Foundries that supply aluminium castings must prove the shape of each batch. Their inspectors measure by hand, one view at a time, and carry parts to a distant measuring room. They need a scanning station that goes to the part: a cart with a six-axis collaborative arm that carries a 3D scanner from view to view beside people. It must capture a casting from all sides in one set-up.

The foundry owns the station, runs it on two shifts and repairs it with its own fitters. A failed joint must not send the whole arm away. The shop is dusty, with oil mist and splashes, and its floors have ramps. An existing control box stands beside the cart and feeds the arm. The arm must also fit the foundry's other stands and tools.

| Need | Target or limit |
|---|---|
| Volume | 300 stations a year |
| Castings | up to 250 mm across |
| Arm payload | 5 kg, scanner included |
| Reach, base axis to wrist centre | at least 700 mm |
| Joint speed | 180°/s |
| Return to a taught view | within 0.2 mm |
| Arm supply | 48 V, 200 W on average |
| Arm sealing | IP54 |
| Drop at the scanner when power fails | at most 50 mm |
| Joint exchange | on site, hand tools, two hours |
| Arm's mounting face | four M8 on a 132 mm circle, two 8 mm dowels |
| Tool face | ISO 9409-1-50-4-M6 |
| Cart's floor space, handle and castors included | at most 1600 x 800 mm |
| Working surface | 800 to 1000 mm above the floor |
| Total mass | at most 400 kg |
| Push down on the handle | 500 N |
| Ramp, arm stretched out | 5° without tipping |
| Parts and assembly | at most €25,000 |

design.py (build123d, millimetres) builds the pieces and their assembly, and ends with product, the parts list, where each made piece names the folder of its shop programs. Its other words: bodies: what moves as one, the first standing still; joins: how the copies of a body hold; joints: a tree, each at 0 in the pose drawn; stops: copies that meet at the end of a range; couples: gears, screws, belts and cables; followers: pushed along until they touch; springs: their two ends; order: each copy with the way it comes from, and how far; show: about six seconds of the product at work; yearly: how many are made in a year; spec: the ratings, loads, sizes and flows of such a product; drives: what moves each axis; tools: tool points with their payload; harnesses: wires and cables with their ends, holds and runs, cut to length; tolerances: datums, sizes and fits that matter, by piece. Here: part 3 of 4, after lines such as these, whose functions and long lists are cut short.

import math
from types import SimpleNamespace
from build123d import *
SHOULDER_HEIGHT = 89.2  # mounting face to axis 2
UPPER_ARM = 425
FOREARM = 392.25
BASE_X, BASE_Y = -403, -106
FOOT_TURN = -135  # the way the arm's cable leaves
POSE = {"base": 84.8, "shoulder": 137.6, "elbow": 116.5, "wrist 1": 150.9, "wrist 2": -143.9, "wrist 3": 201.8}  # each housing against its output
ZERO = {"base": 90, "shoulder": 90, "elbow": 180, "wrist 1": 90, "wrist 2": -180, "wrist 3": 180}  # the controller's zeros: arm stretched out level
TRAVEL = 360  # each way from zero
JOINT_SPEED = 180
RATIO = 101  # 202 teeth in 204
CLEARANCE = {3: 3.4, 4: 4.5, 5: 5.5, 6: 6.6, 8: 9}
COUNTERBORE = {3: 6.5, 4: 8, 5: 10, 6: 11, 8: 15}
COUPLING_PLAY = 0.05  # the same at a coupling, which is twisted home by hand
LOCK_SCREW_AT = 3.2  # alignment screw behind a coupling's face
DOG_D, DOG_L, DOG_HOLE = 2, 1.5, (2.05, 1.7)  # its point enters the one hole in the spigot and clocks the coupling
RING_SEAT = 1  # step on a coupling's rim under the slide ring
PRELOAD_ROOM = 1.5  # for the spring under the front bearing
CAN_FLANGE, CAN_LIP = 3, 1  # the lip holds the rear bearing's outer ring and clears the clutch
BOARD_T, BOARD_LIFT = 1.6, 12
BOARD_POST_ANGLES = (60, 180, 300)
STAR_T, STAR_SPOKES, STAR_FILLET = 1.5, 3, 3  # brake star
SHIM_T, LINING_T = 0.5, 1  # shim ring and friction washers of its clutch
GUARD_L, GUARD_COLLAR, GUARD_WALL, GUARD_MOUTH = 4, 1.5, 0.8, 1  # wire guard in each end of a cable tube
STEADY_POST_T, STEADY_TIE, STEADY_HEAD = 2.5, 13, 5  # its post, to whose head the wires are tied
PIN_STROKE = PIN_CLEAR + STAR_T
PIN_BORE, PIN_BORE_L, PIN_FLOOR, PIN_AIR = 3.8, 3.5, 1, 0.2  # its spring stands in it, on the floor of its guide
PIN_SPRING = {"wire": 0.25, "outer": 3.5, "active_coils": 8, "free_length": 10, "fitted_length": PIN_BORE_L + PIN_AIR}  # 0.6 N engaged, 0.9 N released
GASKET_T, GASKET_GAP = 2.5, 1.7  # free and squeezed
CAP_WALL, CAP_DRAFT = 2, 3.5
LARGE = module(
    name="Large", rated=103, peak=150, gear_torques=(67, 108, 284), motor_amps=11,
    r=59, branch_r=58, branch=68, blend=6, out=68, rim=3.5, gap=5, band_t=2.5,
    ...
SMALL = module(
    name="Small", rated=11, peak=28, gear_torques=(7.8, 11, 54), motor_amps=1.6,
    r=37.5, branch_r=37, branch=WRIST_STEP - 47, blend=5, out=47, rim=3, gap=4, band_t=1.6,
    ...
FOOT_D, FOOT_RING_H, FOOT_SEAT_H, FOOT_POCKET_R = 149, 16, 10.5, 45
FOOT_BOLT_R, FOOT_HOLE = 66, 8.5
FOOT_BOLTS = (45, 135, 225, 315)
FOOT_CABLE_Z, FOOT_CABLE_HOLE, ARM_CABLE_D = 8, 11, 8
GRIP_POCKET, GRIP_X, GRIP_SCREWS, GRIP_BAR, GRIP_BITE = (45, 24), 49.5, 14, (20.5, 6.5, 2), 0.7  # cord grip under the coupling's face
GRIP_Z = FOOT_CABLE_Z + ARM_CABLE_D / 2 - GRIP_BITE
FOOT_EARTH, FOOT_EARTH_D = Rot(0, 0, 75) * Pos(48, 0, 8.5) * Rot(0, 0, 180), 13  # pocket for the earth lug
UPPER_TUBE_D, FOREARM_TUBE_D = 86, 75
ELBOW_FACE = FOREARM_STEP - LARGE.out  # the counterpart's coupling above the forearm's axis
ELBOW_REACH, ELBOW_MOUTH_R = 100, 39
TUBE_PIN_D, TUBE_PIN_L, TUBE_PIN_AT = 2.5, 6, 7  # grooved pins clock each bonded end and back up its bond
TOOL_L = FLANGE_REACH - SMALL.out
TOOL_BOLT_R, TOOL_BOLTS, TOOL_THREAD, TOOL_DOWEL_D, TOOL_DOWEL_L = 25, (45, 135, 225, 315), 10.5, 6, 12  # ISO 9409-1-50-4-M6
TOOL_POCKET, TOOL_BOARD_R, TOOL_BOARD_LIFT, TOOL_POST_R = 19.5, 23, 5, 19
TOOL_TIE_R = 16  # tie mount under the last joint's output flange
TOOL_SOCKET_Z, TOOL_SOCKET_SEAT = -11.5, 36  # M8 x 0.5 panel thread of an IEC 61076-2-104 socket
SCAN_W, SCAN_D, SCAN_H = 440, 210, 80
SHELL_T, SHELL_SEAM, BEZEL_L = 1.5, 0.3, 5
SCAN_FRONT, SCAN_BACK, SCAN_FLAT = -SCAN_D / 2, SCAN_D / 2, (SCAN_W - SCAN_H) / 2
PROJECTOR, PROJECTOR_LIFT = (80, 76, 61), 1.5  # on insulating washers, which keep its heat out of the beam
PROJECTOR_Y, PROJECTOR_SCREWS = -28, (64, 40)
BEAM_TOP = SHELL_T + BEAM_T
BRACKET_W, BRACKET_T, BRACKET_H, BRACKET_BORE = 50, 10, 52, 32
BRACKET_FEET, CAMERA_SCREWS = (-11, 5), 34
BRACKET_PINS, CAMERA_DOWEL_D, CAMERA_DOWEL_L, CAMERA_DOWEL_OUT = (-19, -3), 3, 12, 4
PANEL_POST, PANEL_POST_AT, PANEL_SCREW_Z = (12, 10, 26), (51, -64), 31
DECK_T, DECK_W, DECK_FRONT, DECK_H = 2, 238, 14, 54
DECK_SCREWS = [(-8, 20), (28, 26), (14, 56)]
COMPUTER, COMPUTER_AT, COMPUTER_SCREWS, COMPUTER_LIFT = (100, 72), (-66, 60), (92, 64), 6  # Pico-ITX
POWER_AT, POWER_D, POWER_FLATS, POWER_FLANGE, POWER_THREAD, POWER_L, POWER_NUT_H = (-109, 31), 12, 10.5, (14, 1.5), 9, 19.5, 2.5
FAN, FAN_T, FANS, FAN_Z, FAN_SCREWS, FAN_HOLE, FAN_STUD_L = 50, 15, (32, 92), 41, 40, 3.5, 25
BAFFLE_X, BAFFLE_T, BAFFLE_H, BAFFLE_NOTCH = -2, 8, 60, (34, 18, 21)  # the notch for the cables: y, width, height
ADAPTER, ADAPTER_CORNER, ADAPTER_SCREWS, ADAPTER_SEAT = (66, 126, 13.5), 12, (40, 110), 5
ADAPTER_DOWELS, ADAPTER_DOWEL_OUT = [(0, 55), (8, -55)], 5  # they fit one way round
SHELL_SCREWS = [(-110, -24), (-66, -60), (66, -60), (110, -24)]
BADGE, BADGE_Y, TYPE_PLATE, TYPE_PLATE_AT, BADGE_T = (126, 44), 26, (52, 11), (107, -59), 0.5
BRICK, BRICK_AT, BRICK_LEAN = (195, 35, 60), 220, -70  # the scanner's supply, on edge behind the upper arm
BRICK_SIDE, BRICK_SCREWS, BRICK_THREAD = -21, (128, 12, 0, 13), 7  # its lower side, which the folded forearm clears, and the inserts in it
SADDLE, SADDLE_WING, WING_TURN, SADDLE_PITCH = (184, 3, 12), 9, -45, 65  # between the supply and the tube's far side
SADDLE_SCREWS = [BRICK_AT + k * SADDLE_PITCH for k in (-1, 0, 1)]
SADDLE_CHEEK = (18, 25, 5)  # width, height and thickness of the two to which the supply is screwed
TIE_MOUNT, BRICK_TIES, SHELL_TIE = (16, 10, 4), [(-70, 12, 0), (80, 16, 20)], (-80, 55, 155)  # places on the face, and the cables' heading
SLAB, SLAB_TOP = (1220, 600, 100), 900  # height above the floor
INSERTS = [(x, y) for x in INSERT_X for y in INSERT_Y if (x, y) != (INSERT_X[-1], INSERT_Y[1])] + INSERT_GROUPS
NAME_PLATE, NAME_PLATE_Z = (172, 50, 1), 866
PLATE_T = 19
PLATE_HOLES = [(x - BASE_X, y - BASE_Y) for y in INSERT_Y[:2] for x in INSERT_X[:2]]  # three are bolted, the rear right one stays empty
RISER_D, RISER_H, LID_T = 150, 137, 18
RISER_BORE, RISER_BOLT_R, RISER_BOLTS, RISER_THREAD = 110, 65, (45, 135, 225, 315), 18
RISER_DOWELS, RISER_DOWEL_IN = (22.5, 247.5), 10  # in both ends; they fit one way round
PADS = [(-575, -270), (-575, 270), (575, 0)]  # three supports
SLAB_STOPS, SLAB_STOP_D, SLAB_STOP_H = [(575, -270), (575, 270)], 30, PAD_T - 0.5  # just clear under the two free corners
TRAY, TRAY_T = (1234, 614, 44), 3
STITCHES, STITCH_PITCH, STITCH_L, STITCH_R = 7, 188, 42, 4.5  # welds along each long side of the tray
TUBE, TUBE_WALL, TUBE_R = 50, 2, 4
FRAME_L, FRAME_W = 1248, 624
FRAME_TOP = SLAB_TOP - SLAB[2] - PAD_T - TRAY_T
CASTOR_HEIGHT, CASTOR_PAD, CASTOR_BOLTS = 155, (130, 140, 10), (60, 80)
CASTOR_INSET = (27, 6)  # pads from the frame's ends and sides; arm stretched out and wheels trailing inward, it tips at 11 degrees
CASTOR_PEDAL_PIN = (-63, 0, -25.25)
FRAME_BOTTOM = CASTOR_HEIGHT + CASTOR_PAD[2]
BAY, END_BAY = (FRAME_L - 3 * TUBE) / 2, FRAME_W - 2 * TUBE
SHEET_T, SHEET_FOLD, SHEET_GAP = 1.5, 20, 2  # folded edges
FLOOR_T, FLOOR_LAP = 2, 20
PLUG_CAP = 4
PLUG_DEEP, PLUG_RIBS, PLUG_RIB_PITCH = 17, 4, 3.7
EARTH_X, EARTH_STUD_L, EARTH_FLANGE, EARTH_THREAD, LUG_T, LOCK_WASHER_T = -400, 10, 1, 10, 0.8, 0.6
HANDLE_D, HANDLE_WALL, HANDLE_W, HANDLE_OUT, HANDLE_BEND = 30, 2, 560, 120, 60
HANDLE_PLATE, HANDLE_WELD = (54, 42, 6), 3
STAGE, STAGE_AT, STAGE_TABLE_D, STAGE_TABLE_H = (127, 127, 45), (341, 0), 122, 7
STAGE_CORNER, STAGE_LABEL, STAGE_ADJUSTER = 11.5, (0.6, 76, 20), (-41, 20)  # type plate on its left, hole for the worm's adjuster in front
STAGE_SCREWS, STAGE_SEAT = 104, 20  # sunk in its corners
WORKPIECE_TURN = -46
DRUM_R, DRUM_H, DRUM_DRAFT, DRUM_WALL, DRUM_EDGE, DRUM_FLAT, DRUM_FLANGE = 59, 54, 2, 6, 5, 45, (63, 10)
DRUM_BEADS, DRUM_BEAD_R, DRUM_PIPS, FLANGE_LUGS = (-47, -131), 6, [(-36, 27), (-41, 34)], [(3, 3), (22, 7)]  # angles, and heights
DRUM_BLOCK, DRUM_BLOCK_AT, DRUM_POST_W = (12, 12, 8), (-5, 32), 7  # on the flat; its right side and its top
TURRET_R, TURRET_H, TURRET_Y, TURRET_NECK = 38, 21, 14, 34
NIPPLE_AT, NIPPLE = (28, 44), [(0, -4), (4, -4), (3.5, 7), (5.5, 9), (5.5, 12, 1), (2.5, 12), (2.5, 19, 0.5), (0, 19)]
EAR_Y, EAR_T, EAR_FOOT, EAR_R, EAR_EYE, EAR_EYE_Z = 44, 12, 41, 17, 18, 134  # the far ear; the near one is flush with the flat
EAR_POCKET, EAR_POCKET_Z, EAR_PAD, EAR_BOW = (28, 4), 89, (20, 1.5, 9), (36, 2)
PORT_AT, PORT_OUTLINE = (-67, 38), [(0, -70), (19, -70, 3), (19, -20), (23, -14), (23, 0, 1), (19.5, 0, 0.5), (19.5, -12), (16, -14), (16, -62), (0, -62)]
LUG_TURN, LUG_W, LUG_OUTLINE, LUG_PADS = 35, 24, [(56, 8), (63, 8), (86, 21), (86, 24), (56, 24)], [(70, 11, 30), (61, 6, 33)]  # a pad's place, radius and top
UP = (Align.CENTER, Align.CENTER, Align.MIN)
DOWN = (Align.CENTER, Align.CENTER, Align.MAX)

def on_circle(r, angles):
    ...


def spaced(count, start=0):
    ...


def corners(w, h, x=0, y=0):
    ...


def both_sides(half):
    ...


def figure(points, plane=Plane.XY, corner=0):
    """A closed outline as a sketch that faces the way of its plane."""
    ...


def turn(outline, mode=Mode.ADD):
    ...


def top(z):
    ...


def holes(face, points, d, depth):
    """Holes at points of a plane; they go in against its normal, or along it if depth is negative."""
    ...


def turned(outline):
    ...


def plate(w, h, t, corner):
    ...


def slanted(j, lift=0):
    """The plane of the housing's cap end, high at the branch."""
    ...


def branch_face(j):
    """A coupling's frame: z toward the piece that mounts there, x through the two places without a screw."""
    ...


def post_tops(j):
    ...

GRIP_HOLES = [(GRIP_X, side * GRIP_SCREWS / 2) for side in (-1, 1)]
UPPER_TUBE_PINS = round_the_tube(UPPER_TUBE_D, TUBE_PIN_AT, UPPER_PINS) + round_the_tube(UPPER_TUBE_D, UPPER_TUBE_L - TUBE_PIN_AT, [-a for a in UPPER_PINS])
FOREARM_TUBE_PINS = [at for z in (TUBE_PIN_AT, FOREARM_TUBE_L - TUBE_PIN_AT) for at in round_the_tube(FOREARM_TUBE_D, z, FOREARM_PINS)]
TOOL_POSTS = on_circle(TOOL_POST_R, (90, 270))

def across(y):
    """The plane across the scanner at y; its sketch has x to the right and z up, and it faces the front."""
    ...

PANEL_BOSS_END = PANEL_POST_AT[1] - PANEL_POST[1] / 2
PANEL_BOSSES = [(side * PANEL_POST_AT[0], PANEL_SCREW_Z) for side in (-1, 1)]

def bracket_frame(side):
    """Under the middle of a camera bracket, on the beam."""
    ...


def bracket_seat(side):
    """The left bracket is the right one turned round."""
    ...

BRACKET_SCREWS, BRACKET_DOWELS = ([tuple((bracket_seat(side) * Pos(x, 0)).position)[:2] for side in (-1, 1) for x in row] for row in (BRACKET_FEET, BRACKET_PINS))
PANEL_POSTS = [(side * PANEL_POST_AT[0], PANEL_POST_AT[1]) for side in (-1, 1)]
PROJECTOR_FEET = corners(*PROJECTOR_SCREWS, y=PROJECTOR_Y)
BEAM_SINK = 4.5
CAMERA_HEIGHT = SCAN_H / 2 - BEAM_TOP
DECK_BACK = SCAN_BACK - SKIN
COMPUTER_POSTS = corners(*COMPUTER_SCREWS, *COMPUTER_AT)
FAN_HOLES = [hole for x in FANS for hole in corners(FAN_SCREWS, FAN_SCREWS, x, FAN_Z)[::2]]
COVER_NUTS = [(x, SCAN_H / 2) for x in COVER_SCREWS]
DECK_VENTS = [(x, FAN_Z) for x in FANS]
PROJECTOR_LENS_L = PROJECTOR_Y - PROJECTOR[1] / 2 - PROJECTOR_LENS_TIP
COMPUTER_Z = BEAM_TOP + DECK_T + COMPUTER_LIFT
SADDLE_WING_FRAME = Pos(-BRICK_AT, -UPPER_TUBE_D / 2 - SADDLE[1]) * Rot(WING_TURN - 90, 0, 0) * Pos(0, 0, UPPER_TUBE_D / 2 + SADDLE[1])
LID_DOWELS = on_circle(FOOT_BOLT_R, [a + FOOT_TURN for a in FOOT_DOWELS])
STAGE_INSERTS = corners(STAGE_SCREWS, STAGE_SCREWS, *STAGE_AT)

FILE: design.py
def make_cart_floor():
    with BuildPart() as floor:  # a shelf, reached from the open back
        with BuildSketch():
            RectangleRounded(FRAME_L - 2 * TUBE - 2, END_BAY + 2 * FLOOR_LAP, 2)
            with GridLocations(0, FRAME_W - TUBE, 1, 2):
                RectangleRounded(TUBE + 2, TUBE + 2, 2, mode=Mode.SUBTRACT)
        extrude(amount=FLOOR_T)
    return floor.part


def make_castor_pad():
    with BuildPart() as pad:
        with BuildSketch():
            RectangleRounded(*CASTOR_PAD[:2], 6)
        extrude(amount=CASTOR_PAD[2])
        holes(top(0), corners(*CASTOR_BOLTS), 8, -CASTOR_PAD[2])
    return pad.part


def make_handle():
    half = HANDLE_W / 2
    with BuildPart() as handle:
        with BuildLine() as path:
            FilletPolyline((0, -half), (-HANDLE_OUT, -half), (-HANDLE_OUT, half), (0, half), radius=HANDLE_BEND)
        with BuildSketch(Plane((0, -half, 0), z_dir=(-1, 0, 0))):
            Circle(HANDLE_D / 2)
            Circle(HANDLE_D / 2 - HANDLE_WALL, mode=Mode.SUBTRACT)
        sweep(path=path.line)
    return handle.part


def make_handle_plate():
    return plate(*HANDLE_PLATE, 3)


def make_handle_weld():
    r = HANDLE_D / 2
    return turned([(r, 0), (r + HANDLE_WELD, 0), (r, HANDLE_WELD)])


def make_tube_plug():
    inside = TUBE - 2 * TUBE_WALL + 0.08  # its ribs are 48.5 across when free, and are drawn as the tube bends them
    with BuildPart() as plug:
        with BuildSketch():
            RectangleRounded(TUBE + 1, TUBE, 2)
        extrude(amount=PLUG_CAP)
        chamfer(plug.faces().sort_by(Axis.Z)[-1].edges(), 1)
        with BuildSketch(*[top(-PLUG_RIB_PITCH * k) for k in range(1, PLUG_RIBS + 1)]):
            RectangleRounded(inside, inside, TUBE_R - TUBE_WALL)
        extrude(amount=0.9)
        Box(inside - 2.4, inside - 2.4, PLUG_DEEP, align=DOWN)
        Box(inside - 5.6, inside - 5.6, PLUG_DEEP, align=DOWN, mode=Mode.SUBTRACT)
    return plug.part


def make_stage_base():
    with BuildPart() as base:
        Box(*STAGE, align=UP)
        fillet(base.edges().filter_by(Axis.Z), STAGE_CORNER)
        chamfer(base.faces().sort_by(Axis.Z)[-1].edges(), 1)
        with Locations((-STAGE[0] / 2, 0, STAGE[2] / 2)):
            Box(*STAGE_LABEL)
        holes(across(-STAGE[1] / 2), [STAGE_ADJUSTER], 3, 3)
        holes(top(STAGE[2]), [(0, 0)], 60.2, 20)
        holes(top(STAGE_SEAT), corners(STAGE_SCREWS, STAGE_SCREWS), CLEARANCE[8], STAGE_SEAT)
        holes(top(STAGE_SEAT), corners(STAGE_SCREWS, STAGE_SCREWS), COUNTERBORE[8], -STAGE[2])
    return base.part


def make_stage_table():
    return turned([(0, -20), (30, -20), (30, 1), (STAGE_TABLE_D / 2, 1), (STAGE_TABLE_D / 2, STAGE_TABLE_H, 0.5), (0, STAGE_TABLE_H)])

def make_workpiece():
    """The casting that is being scanned: a flatted drum with a turret, two ears, a port and a gusseted lug."""
    (brim, ledge), (right, high), inner = DRUM_FLANGE, DRUM_BLOCK_AT, DRUM_R - DRUM_DRAFT - DRUM_WALL
    near, bow = EAR_T / 2 - DRUM_FLAT, (EAR_BOW[1] - EAR_R, EAR_Y, DRUM_H)
    with BuildPart() as ear:
        with BuildSketch(across(0)):
            Polygon(*both_sides([(EAR_FOOT / 2, DRUM_H - DRUM_EDGE), (EAR_R, EAR_EYE_Z)]), align=None)
            with Locations((0, EAR_EYE_Z)):
                Circle(EAR_R)
                Circle(EAR_EYE / 2, mode=Mode.SUBTRACT)
        extrude(amount=EAR_T / 2, both=True)
        fillet([e for face in ear.faces().filter_by(Axis.Y) for e in face.edges() if e.center().Z > DRUM_H], 1.5)
        with BuildSketch(across(-EAR_T / 2)):
            with Locations((0, EAR_POCKET_Z)):
                RectangleRounded(EAR_POCKET[0], EAR_EYE_Z - EAR_POCKET_Z, 2, align=(Align.CENTER, Align.MIN))
            with Locations((0, EAR_EYE_Z)):
                Circle(EAR_R, mode=Mode.SUBTRACT)
        extrude(amount=-EAR_POCKET[1], mode=Mode.SUBTRACT)
        with Locations((0, EAR_T / 2 + EAR_PAD[1] / 2, DRUM_H + TURRET_H)):
            Box(*EAR_PAD, align=UP)
    with BuildSketch() as plan:
        Circle(DRUM_R)
        split(bisect_by=across(-DRUM_FLAT - DRUM_DRAFT), keep=Keep.BOTTOM)
    with BuildSketch() as hollow:
        Circle(inner)
        split(bisect_by=across(DRUM_WALL - DRUM_FLAT), keep=Keep.BOTTOM)
    with BuildPart() as bead:
        Cone(DRUM_BEAD_R, DRUM_BEAD_R - 1, DRUM_H - ledge - 2, align=UP)
        fillet(bead.edges().sort_by(Axis.Z)[-1], DRUM_EDGE - 1)
    port, nipple = turned(PORT_OUTLINE), turned(NIPPLE)
    with BuildPart() as casting:
        extrude(plan.sketch, DRUM_H, taper=DRUM_DRAFT)
        fillet(casting.edges().group_by(Axis.Z)[-1], DRUM_EDGE)
        turn([(0, 0), (brim, 0), (brim, ledge - 1, 1), (DRUM_R, ledge + 0.5), (DRUM_FLAT, ledge + DRUM_EDGE), (0, ledge + DRUM_EDGE)])
        with BuildSketch(top(DRUM_H)) as turret:
            with Locations((0, TURRET_Y)):
                Circle(TURRET_R)
            with Locations((0, near / 2)):
                Rectangle(TURRET_NECK, -near)
            fillet(turret.vertices().filter_by_position(Axis.Y, near + 1, 0), 2 * DRUM_EDGE)
        extrude(amount=TURRET_H)
        fillet(casting.edges().group_by(Axis.Z)[-1], 2)
        with Locations(Pos(0, near), Pos(0, EAR_Y) * Rot(0, 0, 180)):
            add(ear.part)
        with BuildSketch(Plane(bow, x_dir=(0, 0, 1), z_dir=(1, 1, 0))), Locations((EAR_BOW[0], 0)):
            Circle(EAR_BOW[1])
        revolve(axis=Axis(bow, (1, -1, 0)), revolution_arc=95)
        with Locations((*NIPPLE_AT, DRUM_H)):
            add(nipple)
        for angle in DRUM_BEADS:
            with Locations(Rot(0, 0, angle) * Pos(DRUM_R - DRUM_BEAD_R + 1, 0, ledge)):
                add(bead.part)
        with Locations(*[Rot(0, 0, angle) * Pos(DRUM_R - 1, 0, z) for angle, z in DRUM_PIPS]):
            Cone(2.5, 1.5, 4, rotation=(0, 90, 0))
        for angle, rise in FLANGE_LUGS:
            with Locations(Rot(0, 0, angle) * Pos(DRUM_R, 0)):
                Box(5, 6, ledge + rise, align=UP)
        with Locations((right, -DRUM_FLAT, high)):
            Box(*DRUM_BLOCK, align=Align.MAX)
            Box(DRUM_POST_W, DRUM_BLOCK[1] - 1, high - ledge, align=Align.MAX)
        extrude(figure(LUG_OUTLINE, Plane.XZ.rotated((0, 0, LUG_TURN))), LUG_W / 2, both=True)
        for x, r, z in LUG_PADS:
            with Locations(Rot(0, 0, LUG_TURN) * Pos(x, 0, z)):
                Cylinder(r, z - LUG_OUTLINE[-1][1], align=DOWN)
        mouth = across(-DRUM_FLAT).location * Pos(*PORT_AT)
        holes(Plane(mouth), [(0, 0)], 2 * PORT_OUTLINE[1][0] - 1, -PORT_OUTLINE[-1][1])
        with Locations(mouth):
            add(port)
        extrude(hollow.sketch, DRUM_H - DRUM_WALL - 1, taper=DRUM_DRAFT, mode=Mode.SUBTRACT)
        holes(top(DRUM_H + TURRET_H - DRUM_WALL), [(0, TURRET_Y)], 2 * (TURRET_R - DRUM_WALL), TURRET_H + DRUM_WALL)
    return casting.part


# ---------------------------------------------------------------- braked swivel castor
CASTOR_D = 125  # wheel diameter
CASTOR_W = 37  # tread width
CASTOR_H = 155  # total height, floor to plate top
CASTOR_PL = 100  # plate length
CASTOR_PW = 85  # plate width
CASTOR_PT = 3  # plate thickness
CASTOR_HX = 80  # bolt holes apart, along the plate's length
CASTOR_HY = 60  # bolt holes apart, along its width
CASTOR_HOLE = 9  # bolt hole
CASTOR_OFF = 38  # axle behind the swivel axis
CASTOR_HUB = 44  # hub length, between the fork's legs
CASTOR_AXLE = 10  # axle bolt
CASTOR_T = 3  # fork sheet thickness
CASTOR_RACE = 64  # diameter of the swivel bearing
CASTOR_RH = 11  # height of the swivel bearing


def make_castor_plate():
    with BuildPart() as plate:
        with Locations((0, 0, -CASTOR_PT / 2)):
            Box(CASTOR_PL, CASTOR_PW, CASTOR_PT)
        fillet(plate.edges().filter_by(Axis.Z), 2.5 * CASTOR_PT)
        with GridLocations(CASTOR_HX, CASTOR_HY, 2, 2):
            Hole(CASTOR_HOLE / 2)
        with Locations((0, 0, -CASTOR_PT)):  # upper ball race
            Cone(0.36 * CASTOR_RACE, 0.46 * CASTOR_RACE, 0.45 * CASTOR_RH, rotation=(180, 0, 0), align=(Align.CENTER, Align.CENTER, Align.MIN))
        floor = CASTOR_PT + CASTOR_RH + CASTOR_T
        with Locations((0, 0, -floor / 2 - 0.2)):  # king pin, riveted under the fork
            Cylinder(CASTOR_AXLE / 2 + 1, floor + 0.4 - CASTOR_PT)
        with Locations((0, 0, -floor - 0.2)):
            Cone(0.8 * CASTOR_AXLE + 1, 0.6 * CASTOR_AXLE, 0.3 * CASTOR_AXLE, rotation=(180, 0, 0), align=(Align.CENTER, Align.CENTER, Align.MIN))
        Cylinder(0.8 * CASTOR_AXLE, CASTOR_PT, mode=Mode.SUBTRACT)  # the pin's head lies sunk in the plate
    return plate.part


def make_castor_fork():
    top, axle = -CASTOR_PT - CASTOR_RH, CASTOR_D / 2 - CASTOR_H
    with BuildPart() as fork:
        with BuildSketch(Plane.YZ):  # bent sheet: a crown and two legs
            with Locations((0, top - CASTOR_H)):
                RectangleRounded(CASTOR_HUB + 2 * CASTOR_T, 2 * CASTOR_H, 2.5 * CASTOR_T)
                RectangleRounded(CASTOR_HUB, 2 * CASTOR_H - 2 * CASTOR_T, 1.5 * CASTOR_T, mode=Mode.SUBTRACT)
        extrude(amount=2 * CASTOR_D, both=True)
        with BuildSketch(Plane.XZ):  # outline from the side
            with Locations((-CASTOR_OFF, axle)):
                Circle(1.3 * CASTOR_AXLE)
            with Locations((0, top - CASTOR_RH / 2)):
                Rectangle(CASTOR_RACE, CASTOR_RH)
            with Locations((-CASTOR_OFF - 0.2 * CASTOR_D, axle + 0.49 * CASTOR_D + 6)):
                Circle(5)
            make_hull()
        extrude(amount=CASTOR_D, both=True, mode=Mode.INTERSECT)
        with Locations((-CASTOR_RACE / 2 - CASTOR_D, 0, top)):  # the crown is open above the pedal
            Box(2 * CASTOR_D, CASTOR_HUB, 6 * CASTOR_T, mode=Mode.SUBTRACT)
        with Locations((0, 0, top)):  # lower ball race
            Cone(CASTOR_RACE / 2, 0.46 * CASTOR_RACE, 0.5 * CASTOR_RH, align=(Align.CENTER, Align.CENTER, Align.MIN))
        with Locations((0, 0, top)):
            Cylinder(CASTOR_AXLE / 2 + 1.1, 3 * CASTOR_RH, mode=Mode.SUBTRACT)
        with Locations(Location((-CASTOR_OFF, 0, axle), (90, 0, 0))):
            Cylinder(CASTOR_AXLE / 2, CASTOR_HUB + 2 * CASTOR_T + 1.6 * CASTOR_AXLE)
        for side in (-1, 1):  # bolt head and nut
            with BuildSketch(Plane((-CASTOR_OFF, side * (CASTOR_HUB / 2 + CASTOR_T), axle), (1, 0, 0), (0, side, 0))):
                RegularPolygon(0.8 * CASTOR_AXLE, 6, major_radius=False)
            extrude(amount=0.65 * CASTOR_AXLE)
        with Locations(Location((-CASTOR_OFF - 0.2 * CASTOR_D, 0, axle + 0.49 * CASTOR_D + 6), (90, 0, 0))):
            Cylinder(2.5, CASTOR_HUB + 2 * CASTOR_T + 2)  # the pedal's rivet
    return fork.part


def make_castor_wheel():
    with BuildPart() as wheel:
        with Locations(Location((-CASTOR_OFF, 0, CASTOR_D / 2 - CASTOR_H), (90, 0, 0))):
            Cylinder(CASTOR_D / 2, CASTOR_W)
        fillet(wheel.edges().filter_by(GeomType.CIRCLE), 0.16 * CASTOR_W)
        for side in (-1, 1):
            with Locations(Location((-CASTOR_OFF, side * CASTOR_W / 2, CASTOR_D / 2 - CASTOR_H), (90, 0, 0))):
                Cylinder(0.38 * CASTOR_D, 0.06 * CASTOR_W, mode=Mode.SUBTRACT)  # the rim lies in from the tread
                Cylinder(0.33 * CASTOR_D, 0.6 * CASTOR_W, mode=Mode.SUBTRACT)
        with Locations(Location((-CASTOR_OFF, 0, CASTOR_D / 2 - CASTOR_H), (90, 0, 0))):
            Cylinder(0.9 * CASTOR_AXLE + 2, CASTOR_HUB - 0.4)
            Cylinder(CASTOR_AXLE / 2 + 0.1, 2 * CASTOR_HUB, mode=Mode.SUBTRACT)
    return wheel.part


def make_castor_pedal():
    x, z = -CASTOR_OFF - 0.2 * CASTOR_D, 0.99 * CASTOR_D - CASTOR_H + 6  # its rivet in the fork
    tip = -CASTOR_OFF - CASTOR_D / 2 - 22.7
    with BuildPart() as pedal:
        with BuildSketch(Plane.XZ):
            with Locations((x, z)):
                Circle(4)
            with Locations((x - 0.18 * CASTOR_D, z - 2)):
                Circle(1.3)
            make_hull()
        extrude(amount=CASTOR_HUB / 2 - 0.4, both=True)
        with BuildSketch(Plane.XZ):  # tread plate for the foot
            with Locations((x - 0.18 * CASTOR_D, z - 2), (tip, z - 0.1 * CASTOR_D)):
                Circle(1.3)
            make_hull()
        extrude(amount=CASTOR_HUB / 2 - 0.4, both=True)
        with Locations(Location((x, 0, z), (90, 0, 0))):
            Cylinder(2.6, 2 * CASTOR_HUB, mode=Mode.SUBTRACT)
    return pedal.part


# ---------------------------------------------------------------- the chain of axes
def spin(angle):
    return Rot(0, 0, angle)


def lift(z):
    return Pos(0, 0, z)


FLIP = Rot(180, 0, 0)
AT_PLATE = Pos(BASE_X, BASE_Y, SLAB_TOP)
AT_LID = AT_PLATE * lift(PLATE_T + RISER_H)
AT_FOOT = AT_LID * lift(LID_T) * spin(FOOT_TURN)
AXES = {}


def add_axis(name, j, case, case_body, out_body, rides, tube_plug="J1"):
    """case: the housing's frame; rides: the housing moves and the output stands on the link before."""
    out = case * spin(-POSE[name] if rides else POSE[name])
    AXES[name] = SimpleNamespace(name=name, j=j, case=case, out=out, face=out * lift(-j.out), case_body=case_body, out_body=out_body, rides=rides, tube_plug=tube_plug)
    return AXES[name]


BASE = add_axis("base", LARGE, AT_FOOT * lift(SHOULDER_HEIGHT) * spin(POSE["base"]), "turret", "cart", True)
SHOULDER = add_axis("shoulder", LARGE, BASE.case * branch_face(LARGE) * lift(LARGE.out) * spin(POSE["shoulder"]), "upper arm", "turret", True)
ELBOW = add_axis("elbow", LARGE, SHOULDER.case * Pos(UPPER_ARM, 0) * spin(180), "upper arm", "forearm", False, "J4")
AT_FOREARM = ELBOW.face * lift(-ELBOW_FACE)
WRIST_1 = add_axis("wrist 1", SMALL, AT_FOREARM * Pos(FOREARM, 0) * Rot(0, 180, 0), "forearm", "wrist link 1", False)
WRIST_2 = add_axis("wrist 2", SMALL, WRIST_1.face * branch_face(SMALL).inverse(), "wrist link 1", "wrist link 2", False)
WRIST_3 = add_axis("wrist 3", SMALL, WRIST_2.face * branch_face(SMALL).inverse(), "wrist link 2", "scanner", False)
AT_TOOL = WRIST_3.face * lift(-TOOL_L) * FLIP
TOOL_TIE = WRIST_3.out * Pos(0, -TOOL_TIE_R, SMALL.tube0 - 1) * FLIP
AT_SCANNER = AT_TOOL * lift(ADAPTER[2] - SHELL_T)
AT_BRICK = SHOULDER.case * Rot(BRICK_LEAN, 0, 0) * Pos(BRICK_AT, UPPER_TUBE_D / 2 + SADDLE[1])
AT_STAGE = Pos(*STAGE_AT, SLAB_TOP)


def spot(frame, x=0, y=0, z=0):
    return [round(v, 4) for v in (frame * Pos(x, y, z)).position]


def way(frame, x=0, y=0, z=1):
    return [round(v, 7) for v in ((frame * Pos(x, y, z)).position - frame.position).normalized()]


# ---------------------------------------------------------------- where each copy sits, what joins it, and the order of assembly
PLACES, BODIES, JOINS, ORDER = {}, {"cart": []}, [], []
JOINTS, STOPS, COUPLES, FOLLOWERS, SPRINGS, DRIVES = [], [], [], [], [], []


def place(piece, body, frame):
    """Notes one copy, and gives its name."""
    PLACES.setdefault(piece, []).append(frame)
    BODIES.setdefault(body, []).append(f"{piece}-{len(PLACES[piece])}")
    return BODIES[body][-1]


def pattern(piece, body, frame, points):
    return [place(piece, body, frame * Pos(*p)) for p in points]


def from_below(piece, body, frame, points):
    return [place(piece, body, frame * Pos(*p) * FLIP) for p in points]


def join(copies, other, how):
    JOINS.extend([copy, other, how] for copy in ([copies] if isinstance(copies, str) else copies))
    return copies


def put(copies, side=None, travel=40, **more):
    step = {"put": [copies] if isinstance(copies, str) else list(copies), **more}
    return step if side is None else {**step, "from": side, "travel": travel}


def group(name, *steps):
    ORDER.append({"group": name, "steps": list(steps)})
    return "@" + name


def hinge(name, on, moves, frame, sense=1, **more):
    JOINTS.append({"name": name, "type": "hinge", "on": on, "moves": moves, "at": spot(frame), "axis": way(frame, z=sense), **more})


def build_cart():
    up, down = [0, 0, 1], [0, 0, -1]
    x, y, low, high = (FRAME_L - TUBE) / 2, (FRAME_W - TUBE) / 2, FRAME_BOTTOM + TUBE / 2, FRAME_TOP - TUBE / 2
    middle, sides = (low + high) / 2, (-1, 1)
    cross = [place("Cross rail", "cart", Pos(s * x, 0, z) * Rot(90, 0, 0)) for z in (low, high) for s in sides]
    rails = [place("Long rail", "cart", Pos(0, s * y, z) * Rot(0, 90, 0)) for z in (low, high) for s in sides]
    posts = [place("Post", "cart", Pos(k * x, s * y, middle)) for s in sides for k in (-1, 0, 1)]
    for k, rail in enumerate(rails):  # MIG fillet welds throughout; the tray and the panels are stitched
        join(cross[k // 2 * 2:][:2], rail, "weld")
    for post, tubes in zip(posts, [cross[::2], rails[::2], cross[1::2], cross[::2], rails[1::2], cross[1::2]]):
        join(tubes, post, "weld")
    floor = place("Cart floor", "cart", lift(FRAME_BOTTOM + TUBE))
    join(rails[:2], floor, "weld")
    fronts = [place("Side panel", "cart", Pos(s * (BAY + TUBE) / 2, -FRAME_W / 2, middle - SHEET_GAP / 2) * Rot(-90, 0, 0)) for s in sides]
    ends = [place("End panel", "cart", Pos(s * FRAME_L / 2, 0, middle - SHEET_GAP / 2) * spin(90 * s) * Rot(-90, 0, 0)) for s in sides]
    for panel, tubes in zip(fronts + ends, [[rails[0], *posts[:2]], [rails[0], *posts[1:3]], [cross[0], *posts[::3]], [cross[1], *posts[2::3]]]):
        join(tubes, panel, "weld")
    tray = place("Slab tray", "cart", lift(FRAME_TOP))
    join(rails[2:] + cross[2:], tray, "weld")
    end, roots = Plane((-FRAME_L / 2, 0, high), x_dir=(0, 1, 0), z_dir=(-1, 0, 0)).location, [(s * HANDLE_W / 2, 0) for s in sides]
    handle = place("Handle", "cart", Pos(-FRAME_L / 2 - HANDLE_PLATE[2], 0, high))
    handle_plates = join(join(pattern("Handle plate", "cart", end, roots), cross[2], "weld"), handle, "weld")
    beads = join(pattern("Handle weld", "cart", end * lift(HANDLE_PLATE[2]), roots), handle, "weld")
    feet = corners(FRAME_L - CASTOR_PAD[0] - 2 * CASTOR_INSET[0], FRAME_W - CASTOR_PAD[1] - 2 * CASTOR_INSET[1])
    pads = pattern("Castor pad", "cart", lift(CASTOR_HEIGHT), feet)
    for pad, (px, py) in zip(pads, feet):
        join([cross[px > 0], rails[py > 0]], pad, "weld")
    ORDER.extend([put(cross[0]), put(rails[:2], [1, 0, 0]), put(cross[1], [1, 0, 0]), put(pads, down), put(floor, up), put(posts, up),
                  put(fronts, [0, -1, 0]), put(ends[0], [-1, 0, 0]), put(ends[1], [1, 0, 0]), put(cross[2:], up), put(rails[2:], up, 70),
                  *(put(part, [-1, 0, 0]) for part in (handle_plates, beads, handle)),
                  put(tray, up), put(join(pattern("Slab stop", "cart", lift(FRAME_TOP + TRAY_T), SLAB_STOPS), tray, "weld"), up, 60)])
    for s in sides:
        seam = [((k - STITCHES // 2) * STITCH_PITCH, TRAY[1] / 2) for k in range(STITCHES)]
        ORDER.append(put(join(pattern("Stitch weld", "cart", lift(FRAME_TOP) * spin(90 - 90 * s), seam), tray, "weld"), [0, s, 0]))
    for s in sides:
        plugs = [join(place("Tube plug", "cart", Pos(k * x, s * FRAME_W / 2, z) * Rot(-90 * s, 0, 0)), tube, "press")
                 for tube, (z, k) in zip(cross, [(z, k) for z in (low, high) for k in sides])]
        ORDER.append(put(plugs, [0, s, 0]))
    for k, (px, py) in enumerate(feet, 1):
        at, fork, wheel = Pos(px, py, CASTOR_HEIGHT) * spin(180 * (px > 0)), f"castor fork {k}", f"castor wheel {k}"
        parts = [place("Castor plate", "cart", at * spin(90)), place("Castor fork", fork, at), place("Castor pedal", f"castor pedal {k}", at), place("Castor wheel", wheel, at)]
        hinge(f"castor swivel {k}", "cart", fork, at)
        hinge(f"castor roll {k}", fork, wheel, at * Pos(-CASTOR_OFF, 0, CASTOR_D / 2 - CASTOR_H) * Rot(90, 0, 0))
        hinge(f"castor brake {k}", fork, f"castor pedal {k}", at * Pos(*CASTOR_PEDAL_PIN) * Rot(90, 0, 0), range=[0, 15], holds_by=parts[1:3])
        ORDER.extend([put(parts, down), put(from_below("Cap screw M8x12", "cart", at * lift(-CASTOR_PT), corners(*CASTOR_BOLTS)), down, 14)])
    supports = join(pattern("Slab pad", "cart", lift(FRAME_TOP + TRAY_T), PADS), tray, "glue")
    slab = place("Granite slab", "cart", lift(SLAB_TOP))
    JOINS.extend([slab, pad, "rests"] for pad in supports)
    inserts = join(pattern("Slab insert", "cart", lift(SLAB_TOP), INSERTS + STAGE_INSERTS), slab, "glue")
    name_plate = join(place("Name plate", "cart", Pos(0, -SLAB[1] / 2, NAME_PLATE_Z) * Rot(90, 0, 0)), slab, "glue")
    bolts = on_circle(RISER_BOLT_R, RISER_BOLTS)
    lid, tube, seats = place("Riser lid", "cart", AT_LID), place("Riser", "cart", AT_PLATE * lift(PLATE_T)), on_circle(RISER_BOLT_R, RISER_DOWELS)
    dowelled = group("riser tube", put(tube), put(join(from_below("Foot dowel", "cart", AT_PLATE * lift(PLATE_T + RISER_DOWEL_IN), seats), tube, "press"), down),
                     put(join(pattern("Foot dowel", "cart", AT_LID * lift(-RISER_DOWEL_IN), seats), tube, "press"), up))
    riser = group("riser", put(place("Base plate", "cart", AT_PLATE)), put(dowelled, up),
                  put(from_below("Cap screw M8x25", "cart", AT_PLATE * lift(9), bolts), down), put(lid, up),
                  put(pattern("Cap screw M8x25", "cart", AT_LID * lift(LID_T - 9), bolts), up),
                  put(join(pattern("Foot dowel", "cart", AT_LID * lift(LID_T - 10), LID_DOWELS), lid, "press"), up))
    ORDER.extend([put(supports, up, 60), put([slab, *inserts], up, 60), put(name_plate, [0, -1, 0]), put(riser, up),
                  put(pattern("Cap screw M8x35", "cart", AT_PLATE * lift(PLATE_T), PLATE_HOLES[:3]), up, 50)])
    stage = [place("Stage base", "cart", AT_STAGE), place("Stage table", "stage table", AT_STAGE * lift(STAGE[2]))]
    work = join(place("Workpiece", "stage table", AT_STAGE * lift(STAGE[2] + STAGE_TABLE_H) * spin(WORKPIECE_TURN)), stage[1], "rests")
    hinge("stage", "cart", "stage table", AT_STAGE)
    DRIVES.append({"joint": "stage", "by": stage, "rated": 2, "peak": 3, "speed": 50})
    ORDER.extend([put(stage, up), put(pattern("Cap screw M8x35", "cart", lift(SLAB_TOP + STAGE_SEAT), STAGE_INSERTS), up, 70), put(work, up)])


def coupling_screws(j, face, body):
    """They are started in the link that holds them, and stand proud by the rim's thickness."""
    return put(pattern(f"{j.name} coupling screw", body, face * lift(j.rim), on_circle(j.screw_r, j.coupling)), way(face), 20)


def build_module(a, screws_in_branch):
    """One joint, built and tested on the bench."""
    j, name, up, down = a.j, a.name, way(a.case), way(a.case, z=-1)
    fixed = lambda piece, z=0: place(f"{j.name} {piece}", a.case_body, a.case * lift(z))
    output = lambda piece, z=0: place(f"{j.name} {piece}", a.out_body, a.out * lift(z))
    spinning = lambda piece, z=0: place(f"{j.name} {piece}", f"{name} rotor", a.case * lift(z))

    flange, a.tube = output("output flange"), output("cable tube")
    shaft, rotor, can, a.stator = spinning("motor shaft"), spinning("rotor"), fixed("motor can"), fixed("stator")
    gear = [output("flexspline"), fixed("circular spline"), join(spinning("wave generator"), shaft, "press")]
    front = [output("bearing outer ring", j.front0), join(spinning("bearing inner ring", j.front0), shaft, "press")]
    rear = [join(fixed("bearing outer ring", j.roof0), can, "press"), spinning("bearing inner ring", j.roof0)]
    guards = join([place(f"{j.name} wire guard", a.out_body, a.out * lift(j.nose0) * FLIP), output("wire guard", j.tube1)], a.tube, "glue")
    # Flange sealant on the gear's two bolted faces keeps its grease in
    gearing = group(f"{name} gear", put(flange), put(join(a.tube, flange, "press"), up), put(join(output("front seal", j.seal0), flange, "press"), up, 110),
                    put(output("preload spring", j.front0 - PRELOAD_ROOM), up, 110), put(gear[:2], up, 110),
                    put(pattern(f"Cap screw M{j.m}x{j.ring_screw_l}", a.out_body, a.out * lift(j.gear0 + j.ring_l), on_circle(j.ring_screw_r, spaced(j.ring_screws))), up))
    armature = group(f"{name} shaft", put(shaft), put(join(rotor, shaft, "glue"), up, 50))
    a.tie_frame = a.case * Pos(j.can_r, 0, j.roof1 - 1 - TIE_MOUNT[0] / 2) * Rot(0, 90, 0)
    a.tie_mount = join(place("Tie mount", a.case_body, a.tie_frame), can, "glue")
    motor = group(f"{name} motor", put(can), put(rear, down, 50), put(fixed("snap ring", j.roof0 - j.snap_t), down, 50), put(join(a.stator, can, "glue"), down, 50))

    a.board, at, guide = fixed("drive board", j.board0), a.case * Pos(0, j.pin_r, j.board1), a.case * Pos(0, j.pin_r, j.roof0 + PIN_FLOOR)
    solenoid = [join(place("Brake solenoid", a.case_body, at), a.board, "solder"), place("Solenoid plunger", f"{name} plunger", at)]
    pin, spring = place(f"{j.name} brake pin", f"{name} brake pin", a.case * Pos(0, j.pin_r, j.roof1)), place("Brake spring", a.case_body, guide)
    x, y = j.plugs[a.tube_plug]
    a.steady = join(place(f"{j.name} tube steady", a.case_body, a.case * lift(j.board1) * spin(math.degrees(math.atan2(-y, -x)))), a.board, "glue")
    electronics = group(f"{name} board", put(a.board), put(solenoid, up), put(a.steady, up))

    a.housing, on_flange, posts = fixed("housing"), a.case * lift(j.can_seat + CAN_FLANGE), on_circle(j.board_post_r, BOARD_POST_ANGLES)
    # Disc springs in series clamp the star between two lined washers, and the rear bearing against the shaft's shoulder. They are squeezed 1.5, onto the flat top
    # of their curve, so 0.4 of tolerance and wear take a tenth of their force. With friction 0.3 to 0.4 the star slips at 1.3 to 1.9 N m (small: 0.24 to 0.35):
    # it holds 130 N m (24) at the joint at least, and a stop at speed loads the gear with 265 N m (49) at most.
    star = place(f"{j.name} brake star", f"{name} brake star", a.case * lift(j.star0))
    discs = [place(f"{j.name} friction spring", f"{name} rotor", a.case * lift(j.discs0 + (k + k % 2) * j.spring_h) * Rot(180 * (k % 2), 0, 0)) for k in range(j.discs)]
    linings = [spinning("friction washer", z) for z in (j.star0 - LINING_T, j.star0 + STAR_T)]
    # A mandrel in its bore holds the shaft until the can is on. Each bearing is pressed by its tight ring, and its other ring slides home.
    steps = [put(a.housing), put(join(place(f"{j.name} web seal", a.case_body, a.case * lift(j.gear1 + j.seal_w) * FLIP), a.housing, "press"), down, 60),
             put(armature, up, 130), put(gear[2], down, 60), put(spinning("wave circlip", j.wave0 - j.wave_clip_t), down, 60), put(front, down, 60), put(gearing, down, 110),
             put(pattern(f"Cap screw M{j.m}x{j.spline_screw_l}", a.case_body, a.case * lift(j.web1), on_circle(j.spline_screw_r, spaced(j.spline_screws))), up, 100),
             put(motor, up, 90), put(pattern("Cap screw M3x10", a.case_body, on_flange, on_circle(j.post_r, j.can_screws)), up, 90),
             put(a.tie_mount, way(a.tie_frame)), put(spinning("shim ring", j.rear1), up), put(linings[0], up), put(star, up),
             put(linings[1], up), *(put(disc, up) for disc in discs), put(spinning("circlip", j.clip0), up),
             put(join(spinning("code disc", j.shaft1), shaft, "glue"), up), put(join(output("magnet ring", j.magnet0), a.tube, "press"), up),
             put(guards[0], down), put(guards[1], up), put(spring, up), put(pin, up),
             put([place(f"Standoff M3x{length}", a.case_body, on_flange * spin(angle) * Pos(j.post_r, 0)) for angle, length in j.posts.items()], up, 90),
             put(pattern(f"Standoff M3x{BOARD_LIFT}", a.case_body, a.case * lift(j.roof1), posts), up, 50), put(electronics, up, 60),
             put(pattern("Pan screw M3x6", a.case_body, a.case * lift(j.board1), posts), up)]
    if a is WRIST_3:
        a.tail_mount = join(place("Tie mount", a.out_body, TOOL_TIE), flange, "glue")
        steps.append(put(a.tail_mount, down))
    if screws_in_branch:
        steps.append(coupling_screws(j, a.case * branch_face(j), a.case_body))

    offset = POSE[name] - ZERO[name]
    on, moves = (a.out_body, a.case_body) if a.rides else (a.case_body, a.out_body)
    hinge(name, on, moves, a.case, range=[round(-TRAVEL - offset, 1), round(TRAVEL - offset, 1)])
    hinge(f"{name} rotor", a.case_body, f"{name} rotor", a.case, -1 if a.rides else 1)
    hinge(f"{name} brake clutch", f"{name} rotor", f"{name} brake star", a.case, holds_by=[linings[1], star])
    COUPLES.append({"follows": f"{name} rotor", "drive": name, "ratio": -RATIO, "between": [gear[2], gear[0]], "unit": True})
    DRIVES.append({"joint": name, "by": [a.stator, rotor], "rated": j.rated, "peak": j.peak, "speed": JOINT_SPEED, "brake": True})
    # The brake is drawn released; without current the spring lifts the pin's foot into the star's way.
    for joint, body in (("brake", "plunger"), ("brake catch", "brake pin")):
        JOINTS.append({"name": f"{name} {joint}", "type": "slide", "on": a.case_body, "moves": f"{name} {body}", "at": spot(at), "axis": up, "range": [0, PIN_STROKE]})
    STOPS.extend({"joint": f"{name} brake", "at": end, "between": solenoid} for end in (0, PIN_STROKE))
    FOLLOWERS.append({"joint": f"{name} brake catch", "between": [pin, solenoid[1]], "toward": 1})
    SPRINGS.append({"copy": spring, "from": [a.case_body, spot(guide)], "to": [f"{name} brake pin", spot(guide, z=PIN_SPRING["fitted_length"])]})
    # 48 V for 0.1 s give 870 ampere-turns: 2.3 N across the open gap when hot, 3.6 N cold. A quarter of that voltage then holds it.
    DRIVES.append({"joint": f"{name} brake", "by": solenoid, "rated": 2, "peak": 3.5, "speed": 100})
    return group(f"{name} joint", *steps)


def alignment_screw(j, face, body):
    length = 12 if j is LARGE else 10
    at = face * Pos(-j.pilot_r + COUPLING_PLAY + DOG_L - length, 0, -LOCK_SCREW_AT) * Rot(0, -90, 0)
    ORDER.append(put(place(f"Set screw M3x{length}", body, at), way(at), 20))


def couple(what, j, face, screw_body, rim_body, rim_comes):
    """The heads pass the keyholes and a twist locks them; they are tightened through the gap, which ring and band then close."""
    sense = 1 if rim_comes else -1
    ORDER.append(put(what, way(face, z=sense), 30, turn={"at": spot(face), "axis": way(face), "angle": -sense * j.twist}))
    alignment_screw(j, face, screw_body)
    for piece in ("slide ring", "band"):  # the slit ring is opened; the endless band is slipped over the link beforehand and stretched on
        ORDER.append(put(place(f"{j.name} {piece}", rim_body, face * lift(j.rim - RING_SEAT + 0.02)), in_place="opened"))


def pinned(tube, body, frame, seats):
    return [put(join(place("Tube pin", body, frame * at * lift(-TUBE_PIN_L)), tube, "press"), way(frame * at), 15) for at in seats]


def earth_point(face, rail=None, screw="Cap screw M5x10"):
    """A lug under a toothed washer: on a stud welded to a rail, or under a screw."""
    seat = face * lift(EARTH_FLANGE * bool(rail))
    stud = [join(place("Weld stud", "cart", face), rail, "weld")] if rail else []  # welded and masked before the frame is coated
    parts = [*stud, place("Lock washer M5", "cart", seat * lift(LUG_T)), place("Nut M5" if rail else screw, "cart", seat * lift(LUG_T + LOCK_WASHER_T))]
    ORDER.extend(put(part, way(face), 20) for part in parts)
    return {"on": parts[0 if rail else -1], "by": "ring M5", "at": spot(seat), "out": way(seat, 1, 0, 0), "row": way(seat)}


def build_arm():
    up = [0, 0, 1]
    foot, at = place("Foot", "cart", AT_FOOT), AT_FOOT * Pos(FOOT_D / 2, 0, FOOT_CABLE_Z) * Rot(0, 90, 0)
    ORDER.extend([put(foot, up), put(pattern("Cap screw M8x25", "cart", AT_FOOT * lift(FOOT_SEAT_H), on_circle(FOOT_BOLT_R, FOOT_BOLTS)), up),
                  put(join(place("Cable bush", "cart", at), foot, "press"), way(at)), put(place("Cord grip", "cart", AT_FOOT * lift(GRIP_Z)), up),
                  put(pattern("Pan screw M3x8", "cart", AT_FOOT * lift(GRIP_Z + GRIP_BAR[2]), GRIP_HOLES), up)])
    BASE.earth = earth_point(AT_FOOT * FOOT_EARTH, screw="Cap screw M5x8")  # its seat is masked from the anodising
    ORDER.append(coupling_screws(LARGE, BASE.face, "cart"))
    couple(build_module(BASE, True), LARGE, BASE.face, "cart", "cart", True)
    couple(build_module(SHOULDER, False), LARGE, SHOULDER.face, "turret", "turret", True)

    low, high = SHOULDER.case * branch_face(LARGE), ELBOW.case * branch_face(LARGE)
    tube = place("Upper tube", "upper arm", low * lift(LARGE.rim))
    upper = group("upper tube", put(tube), *[put(join(place("Tube flange", "upper arm", end), tube, "glue"), way(end, z=-1)) for end in (low, high)],
                  *pinned(tube, "upper arm", low * lift(LARGE.rim), UPPER_TUBE_PINS))
    for what, end in ((upper, low), (build_module(ELBOW, False), high)):
        screws, half = coupling_screws(LARGE, end, "upper arm")["put"], LARGE.screws // 2
        ORDER.append(put(what, way(low)))
        for side, five in ((1, screws[:half]), (-1, screws[half:])):
            ORDER.append(put(five, path=[[20 * v for v in way(end)], [80 * v for v in way(end, 0, side, 0)]]))
        alignment_screw(LARGE, end, "upper arm")

    along, end = way(AT_FOREARM, 1, 0, 0), WRIST_1.case * branch_face(SMALL)
    bend, tube = place("Elbow counterpart", "forearm", AT_FOREARM), place("Forearm tube", "forearm", AT_FOREARM * Pos(ELBOW_REACH, 0) * Rot(0, 90, 0))
    forearm = group("forearm tube", put(bend), put(join(tube, bend, "glue"), along), put(join(place("Forearm end", "forearm", end), tube, "glue"), along),
                    *pinned(tube, "forearm", PLACES["Forearm tube"][0], FOREARM_TUBE_PINS), coupling_screws(LARGE, ELBOW.face, "forearm"))
    couple(forearm, LARGE, ELBOW.face, "forearm", "forearm", False)
    couple(build_module(WRIST_1, True), SMALL, end, "forearm", "forearm", False)
    couple(build_module(WRIST_2, True), SMALL, WRIST_1.face, "wrist link 1", "wrist link 1", False)
    couple(build_module(WRIST_3, True), SMALL, WRIST_2.face, "wrist link 2", "wrist link 2", False)

    face, inward = WRIST_3.face, way(WRIST_3.face)
    on_posts, at = face * lift(TOOL_BOARD_LIFT - TOOL_POCKET), face * Pos(TOOL_SOCKET_SEAT, 0, TOOL_SOCKET_Z) * Rot(0, 90, 0)
    tool = group("tool flange", put(place("Tool flange", "scanner", face)), put(pattern("Standoff M3x5", "scanner", face * lift(-TOOL_POCKET), TOOL_POSTS), inward),
                 put(place("Tool board", "scanner", on_posts), inward), put(pattern("Pan screw M3x5", "scanner", on_posts * lift(BOARD_T), TOOL_POSTS), inward),
                 put(place("Tool socket", "scanner", at), way(at)), coupling_screws(SMALL, face, "scanner"))
    couple(tool, SMALL, face, "scanner", "scanner", False)

    for a in AXES.values():
        j = a.j
        lid = place(f"{j.name} cap", a.case_body, a.case)
        seal = join(place(f"{j.name} gasket", a.case_body, a.case * slanted(j, GASKET_GAP - GASKET_T).location), lid, "glue")
        ORDER.append(put(group(f"{a.name} cap", put(lid), put(seal, way(a.case, z=-1))), way(a.case), 60))
        ORDER.append(put(pattern("Pan screw M3x8", a.case_body, a.case * lift(CAP_WALL), post_tops(j)), way(a.case), 20))

def build_scanner():
    s, body = AT_SCANNER, "scanner"
    up, down, front, back = way(s), way(s, z=-1), way(s, 0, -1, 0), way(s, 0, 1, 0)
    sunk = s * lift(SHELL_T + BEAM_SINK)
    beam = place("Optical beam", body, s * lift(SHELL_T))
    steps = [put(beam), put(join(pattern("Camera dowel", body, s * lift(BEAM_TOP + CAMERA_DOWEL_OUT - CAMERA_DOWEL_L), BRACKET_DOWELS), beam, "press"), up)]
    lenses = []
    for side in (-1, 1):
        bracket = s * bracket_frame(side)
        camera = bracket * Pos(0, BRACKET_T / 2, CAMERA_HEIGHT) * Rot(90, 0, 0)
        steps.append(put(group(f"{'left' if side < 0 else 'right'} camera", put(place("Camera bracket", body, s * bracket_seat(side))),
                               put(place("Camera", body, camera), way(camera, z=-1)),
                               put(pattern("Cap screw M3x16", body, camera * lift(BRACKET_T), corners(CAMERA_SCREWS, CAMERA_SCREWS)), way(camera))), up))
        lenses.append(put(place("Camera lens", body, camera * lift(BRACKET_T + 4)), way(camera), 70))
    engine = s * Pos(0, PROJECTOR_Y, BEAM_TOP + PROJECTOR_LIFT)
    lens = engine * Pos(0, -PROJECTOR[1] / 2, CAMERA_HEIGHT - PROJECTOR_LIFT) * Rot(90, 0, 0)
    steps += [put(join(pattern("Insulating washer", body, s * lift(BEAM_TOP), PROJECTOR_FEET), beam, "glue"), up),
              put(place("Projector", body, engine), up, 70), put(pattern("Panel post", body, s * lift(BEAM_TOP), PANEL_POSTS), up, 70),
              put(from_below("Cap screw M4x12", body, sunk, BRACKET_SCREWS + PANEL_POSTS + PROJECTOR_FEET), down), put(place("Front panel", body, s), front, 70),
              put(from_below("Panel screw", body, s * across(PANEL_BOSS_END + PANEL_POST[1]).location, PANEL_BOSSES), back), *lenses,
              put([place("Projector lens", body, lens), join(place("Projector glass", body, lens * lift(PROJECTOR_LENS_L - 5)), "Projector lens-1", "glue")], front, 70)]
    upright, inlet = s * across(DECK_BACK - DECK_T).location, s * across(DECK_BACK).location * Pos(*POWER_AT)
    sheet = place("Electronics deck", body, s)
    deck = group("electronics deck", put(sheet), put(join(pattern("Clinch standoff", body, s * lift(BEAM_TOP), COMPUTER_POSTS), sheet, "press"), down),
                 put(join(pattern("Clinch stud", body, upright * lift(-DECK_T), FAN_HOLES), sheet, "press"), back),
                 put(join(pattern("Clinch nut", body, upright, COVER_NUTS), sheet, "press"), front),
                 put(pattern("Fan", body, upright, DECK_VENTS), front), put(pattern("Lock nut M3", body, upright * lift(FAN_T), FAN_HOLES), front),
                 put(place("Computer", body, s * Pos(*COMPUTER_AT, COMPUTER_Z)), up, 60),
                 put(pattern("Pan screw M3x6", body, s * lift(COMPUTER_Z + BOARD_T), COMPUTER_POSTS), up, 60),
                 put(place("Power socket", body, inlet * FLIP), back), put(place("Socket nut", body, inlet * lift(DECK_T)), front, 20))
    shell, adapter = place("Scanner shell", body, s), place("Adapter", body, AT_TOOL)
    plates = join([place("Scanner badge", body, s * Pos(0, BADGE_Y, SCAN_H)), place("Type plate", body, s * Pos(*TYPE_PLATE_AT, SCAN_H))], shell, "glue")
    steps += [put(deck, up, 70), put(pattern("Pan screw M3x8", body, s * lift(BEAM_TOP + DECK_T), DECK_SCREWS), up),
              put(join(place("Air baffle", body, s * Pos(BAFFLE_X, 0, BEAM_TOP + DECK_T) * Plane.YZ.location), sheet, "glue"), up, 70), put(shell, back, 220),
              put(from_below("Pan screw M3x8", body, s, SHELL_SCREWS), down), put(place("Scanner cover", body, s), back, 130),
              put(from_below("Pan screw M3x8", body, s * across(SCAN_BACK).location, COVER_NUTS), back), put(plates, up)]
    scanner = group("scanner", *steps)
    dowel = join(place("Tool dowel", body, AT_TOOL * Pos(TOOL_BOLT_R, 0, -TOOL_DOWEL_L / 2)), adapter, "press")
    dowels = join(pattern("Tool dowel", body, AT_TOOL * lift(ADAPTER[2] + ADAPTER_DOWEL_OUT - TOOL_DOWEL_L), ADAPTER_DOWELS), adapter, "press")
    ORDER.append(put(group("adapter", put(adapter), put(dowel, down), put(dowels, up)), up))
    ORDER.extend([put(pattern("Cap screw M6x14", body, AT_TOOL * lift(ADAPTER_SEAT), on_circle(TOOL_BOLT_R, TOOL_BOLTS)), up),
                  put(scanner, up), put(from_below("Cap screw M5x22", body, AT_TOOL, corners(*ADAPTER_SCREWS)), down, 24)])
    saddle, wing = join(place("Brick saddle", "upper arm", AT_BRICK), "Upper tube-1", "glue"), AT_BRICK * SADDLE_WING_FRAME  # bedded in two-part acrylic
    cheeks = AT_BRICK * lift(BRICK_SIDE - SADDLE_CHEEK[2])
    ORDER.extend([put(saddle, way(AT_BRICK, 0, 1, 0)), put(pattern("Pan screw M3x6", "upper arm", wing, [(x, 0) for x in SADDLE_SCREWS]), way(wing), 20),
                  put(place("Supply brick", "upper arm", AT_BRICK), way(AT_BRICK, 0, 1, 0)),
                  put(from_below("Cap screw M3x10", "upper arm", cheeks, corners(*BRICK_SCREWS)), way(cheeks, z=-1), 20)])


build_cart()
build_arm()
build_scanner()

# ---------------------------------------------------------------- wiring
# The control box stands apart. Its stop button and safety board brake the motors and then cut the 48 V rail. Under 41 V each board's
# converter shuts off, whatever its processors do and though a falling arm feeds the rail: the bridges go dead and the brake pins rise.
#   48 V, 4.2 A mean, 12 A peak   control box -> arm cable -> J1 and J2 of the large boards in turn, three AWG22 and three 6 A contacts a pole; the RS-485 pair runs beside it
#   48 V 3.4 A, fused at 4 A      F1 and J4 of the elbow's board -> J2 and J1 of the small boards in turn -> tool board; three AWG26 and three 2 A contacts a pole all the way
#   12 V 0.1 A and 3.3 V 0.15 A   step-down converters on each drive board, for the gate driver, and for processors, encoders and bus
#   24 V 0.6 A                    made on the tool board -> J2 -> the tool socket's leads, with two outputs and four inputs
#   six motors                    bridge Q1 to Q6 -> J3 -> the stator's leads; large 11 A (16 A peak) on MR30 (15 A, 30 A peak), small 1.6 A (4 A peak) on CLIK-Mate 2.0 (4 A with AWG22)
#   six brakes                    solenoid K1 on 48 V, 0.5 A for 0.1 s, then chopped to 0.125 A; switches Q7 (controller) and Q8 (supervisor) in series, their gates driven at 12 V
#   twelve encoders               soldered on the joint's board: output sensor U6 tells which motor turn it is, the index of reader U7 the place in that turn
#   12 V 5.8 A, 7.5 A at most     mains lead -> supply brick -> push-pull plug (15 A) -> Mini-Fit (9 A) -> computer -> projector (3 A), two fans (0.12 A) and, over USB, both cameras (5 V 0.6 A)
#   camera triggers               the projector plays its stored patterns and starts both exposures with each
#   rotary stage                  two phases of 1 A from its USB driver, which stands apart with the PC
#   earth, cart                   control box -> lower stud; upper stud -> base plate, which is bolted bare to the riser; the brick is double insulated and has none
#   earth, arm                    arm cable's three cores and screen -> lug in the foot -> pins 9 to 11 of the large boards -> plated hole, brass standoff, bare motor can
#                                 and housing of base, shoulder and elbow -> masked coupling faces and steel pins -> upper tube
# Through the joints run fine-stranded PTFE wires that lie loose; only the bus pair is twisted. A full turn twists them over 127 mm (small: 98) from the
# steady's tie to the mouth of the tube's nose: 2840 degrees a metre where AWG22 bears 2990, and 3670 where AWG26 bears 3950.
HARNESSES = []
POLE_WIRES, RAIL_AMPS, FUSE_AMPS, SCANNER_AMPS = 3, 12, 4, 5.8
PLUS, MINUS, EARTH = (POLE_WIRES * [wire] for wire in (("+48V", "red"), ("GND", "black"), ("PE", "green-yellow")))
BUS_PAIR = [("BUS_A", "white"), ("BUS_B", "blue")]
BUS_WIRES = PLUS + MINUS + BUS_PAIR
FUSED_WIRES = POLE_WIRES * [("+48V_FUSED>+48V", "red")] + MINUS + BUS_PAIR
TRUNK_WIRES = BUS_WIRES + EARTH
MOTOR_WIRES = (("U", "yellow"), ("V", "brown"), ("W", "orange"))
TOOL_WIRES = (("AI2", "white"), ("AI3", "brown"), ("DI9", "green"), ("DI8", "yellow"), ("+24V", "grey"), ("DO9", "pink"), ("DO8", "blue"), ("GND", "red"))
STAGE_WIRES = (("A+", "red"), ("A-", "blue"), ("B+", "green"), ("B-", "black"))
PLUG_ARCH = {"Large": 20.5, "Small": 18}  # wires above the board
TUBE_ARCH, BRANCH_ARCH = {("Large", "J1"): 36, ("Large", "J4"): 45, ("Small", "J1"): 32}, {"Large": 65, "Small": 60}  # lengths from plug to tie


def harness(name, after, ends, runs, **more):
    HARNESSES.append({"name": name, **({"after": after} if after else {}), "ends": ends, "runs": runs, **more})


def socket(copy, by, frame, at, out, **more):
    return {"on": copy, "by": by, "at": spot(frame, *at), "out": way(frame, *out), "row": way(frame, *((0, 0, 1) if out[0] else (1, 0, 0))), **more}


def bus_plug(a, ref):
    """A housing that can't pass the cable tube goes on after threading."""
    return {"board": a.board, "ref": ref, "fitted_in_place": ref == a.tube_plug, "keyed": "J1 and J2 are wired alike, so either way round works"}


def bus_wires(nets, gauge, amps):
    """amps: the most that the supply or the fuse lets through, which a pole's wires share. The earth is as large as a pole."""
    sizes = {"BUS_A": (26, 0.05), "BUS_B": (26, 0.05), "PE": (gauge, 0)}
    return [[net, f"a.{pin}", f"b.{pin}", f"AWG{size} flex PTFE {colour}" + " twisted pair" * net.startswith("BUS"), load]
            for pin, (net, colour) in enumerate(nets, 1) for size, load in [sizes.get(net, (gauge, round(amps / POLE_WIRES, 2)))]]


def down_the_tube(a):
    """From the plug to the tie on the steady; the hold; the way on through the joint."""
    j, (x, y) = a.j, a.j.plugs[a.tube_plug]
    hold = {"tie": a.steady, "at": spot(a.case, z=j.board1 + STEADY_TIE), "along": way(a.case, z=-1)}
    return [TUBE_ARCH[j.name, a.tube_plug], spot(a.case, x / 2, y / 2, j.board1 + PLUG_ARCH[j.name])], hold, [spot(a.case, z=j.nose0 - GUARD_COLLAR)]


def out_the_branch(a):
    """From the plug to the tie on the motor can; the hold; the way on out of the branch."""
    j, gap = a.j, (a.j.can_r + a.j.bore) / 2
    hold = {"tie": a.tie_mount, "at": spot(a.tie_frame, z=TIE_MOUNT[2] + j.bundle / 2), "along": way(a.case, z=-1)}
    return [BRANCH_ARCH[j.name], spot(a.case, (j.plugs["J2"][0] + gap) / 2, j.plugs["J2"][1] / 2, j.board1 + PLUG_ARCH[j.name]), spot(a.case, gap, 0, j.board0)], hold, [spot(a.case, j.branch - 3)]
